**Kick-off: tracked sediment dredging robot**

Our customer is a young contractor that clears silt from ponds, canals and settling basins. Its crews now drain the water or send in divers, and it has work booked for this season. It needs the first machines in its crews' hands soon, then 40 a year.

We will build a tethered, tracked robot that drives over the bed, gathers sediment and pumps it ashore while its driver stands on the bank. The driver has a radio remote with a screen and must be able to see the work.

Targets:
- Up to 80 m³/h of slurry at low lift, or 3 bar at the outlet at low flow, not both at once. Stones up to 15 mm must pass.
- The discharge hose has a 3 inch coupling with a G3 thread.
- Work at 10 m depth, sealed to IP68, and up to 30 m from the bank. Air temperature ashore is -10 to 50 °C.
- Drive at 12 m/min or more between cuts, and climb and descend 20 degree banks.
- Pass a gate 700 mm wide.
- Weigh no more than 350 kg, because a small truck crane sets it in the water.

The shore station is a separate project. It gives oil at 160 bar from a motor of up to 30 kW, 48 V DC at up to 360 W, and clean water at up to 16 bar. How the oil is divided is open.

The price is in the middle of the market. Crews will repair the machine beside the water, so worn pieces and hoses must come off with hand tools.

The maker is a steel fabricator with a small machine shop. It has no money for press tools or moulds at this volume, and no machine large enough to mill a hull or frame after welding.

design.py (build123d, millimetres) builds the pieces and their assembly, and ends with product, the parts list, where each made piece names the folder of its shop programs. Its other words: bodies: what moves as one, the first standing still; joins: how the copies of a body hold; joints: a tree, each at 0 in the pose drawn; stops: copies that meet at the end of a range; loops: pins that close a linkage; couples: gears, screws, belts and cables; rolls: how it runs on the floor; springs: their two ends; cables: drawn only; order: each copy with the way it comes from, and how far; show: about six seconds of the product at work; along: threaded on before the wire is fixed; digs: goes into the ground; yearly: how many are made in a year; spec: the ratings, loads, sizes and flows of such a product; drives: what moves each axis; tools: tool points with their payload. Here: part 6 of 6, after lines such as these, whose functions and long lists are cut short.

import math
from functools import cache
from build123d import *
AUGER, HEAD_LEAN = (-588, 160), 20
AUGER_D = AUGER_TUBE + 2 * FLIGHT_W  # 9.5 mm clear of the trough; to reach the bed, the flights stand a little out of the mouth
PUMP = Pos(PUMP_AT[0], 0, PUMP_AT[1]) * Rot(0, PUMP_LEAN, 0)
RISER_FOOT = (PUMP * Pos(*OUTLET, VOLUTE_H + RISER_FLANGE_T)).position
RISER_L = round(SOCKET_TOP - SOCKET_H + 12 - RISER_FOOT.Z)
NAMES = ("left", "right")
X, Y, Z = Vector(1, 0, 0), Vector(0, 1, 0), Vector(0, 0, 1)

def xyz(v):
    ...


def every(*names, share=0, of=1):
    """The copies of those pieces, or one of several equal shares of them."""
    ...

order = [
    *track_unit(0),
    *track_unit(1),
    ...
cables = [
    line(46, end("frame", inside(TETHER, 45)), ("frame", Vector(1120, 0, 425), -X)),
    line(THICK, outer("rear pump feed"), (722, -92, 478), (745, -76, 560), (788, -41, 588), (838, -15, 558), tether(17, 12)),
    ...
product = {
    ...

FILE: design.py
    "drives": [
        *[{"joint": f"{name} sprocket", "by": [f"Track motor-{k + 1}", f"Track motor shaft-{k + 1}"], "rated": 250, "peak": 400, "speed": 126,
            "brake": True} for k, name in enumerate(NAMES)],
        {"joint": "lift", "by": ["Lift cylinder-1", "Lift cylinder rod-1"], "rated": 2000, "peak": 2380, "speed": 8,
            "brake": True},  # both cylinders, pulling on their shortest lever
        {"joint": "auger", "by": ["Auger motor-1", "Auger motor shaft-1"], "rated": 200, "peak": 280, "speed": 600},  # the relief valve sets the peak
        {"joint": "impeller", "by": ["Pump motor-1", "Pump motor shaft-1"], "rated": 50, "peak": 55, "speed": 14400},
    ],
    "tools": [{"on": "Hood shell-1", "at": [AUGER[0], 0, AUGER[1] - AUGER_D / 2], "payload_kg": 15}],
    "digs": every("Hood shell", "Hood side", "Cutting edge", "Left hand flight", "Right hand flight", "Auger paddle"),
    "cables": cables,
    "order": order,
    "show": [
        {"move": {"lift": 22}, "seconds": 1.2},
        {"move": {"roll": 250}, "seconds": 1.2},
        {"move": {"lift": -12, "auger": 360, "impeller": 1080}, "seconds": 1.4},
        {"move": {"roll": 550, "auger": 1440, "impeller": 5400}, "seconds": 2.4, "steady": True},
        {"move": {"lift": 0}, "seconds": 0.5},
    ],
    "spec": {
        "grams": 350000,
        "size": [None, 600, None],
        "volts": 48,
        "watts": 360,  # electric; the drives take up to 23 kW more as oil
        "ip": 68,
        "depth_m": 10,
        "use": "vehicle, outdoor, wet",
        "celsius": [-10, 50],
        "rpm": 2400,
        "mates": [["Hose socket-1", "G3"]],
        "loads": [{"in": "Manifold-1", "bar": 160}, {"in": "Volute-1", "bar": 3}, {"in": "Spray bar-1", "bar": 16},
            {"joint": "auger", "newton_metres": 200}, {"on": "Hood shell-1", "newtons": 2000, "way": [1, 0, 0]}],
        "flows": [{"of": "water", "bar": 3, "in": xyz((PUMP * Pos(-120, 0, -60)).position), "out": xyz(RISER_FOOT + Z * RISER_L), "bore": 15}],
    },
}
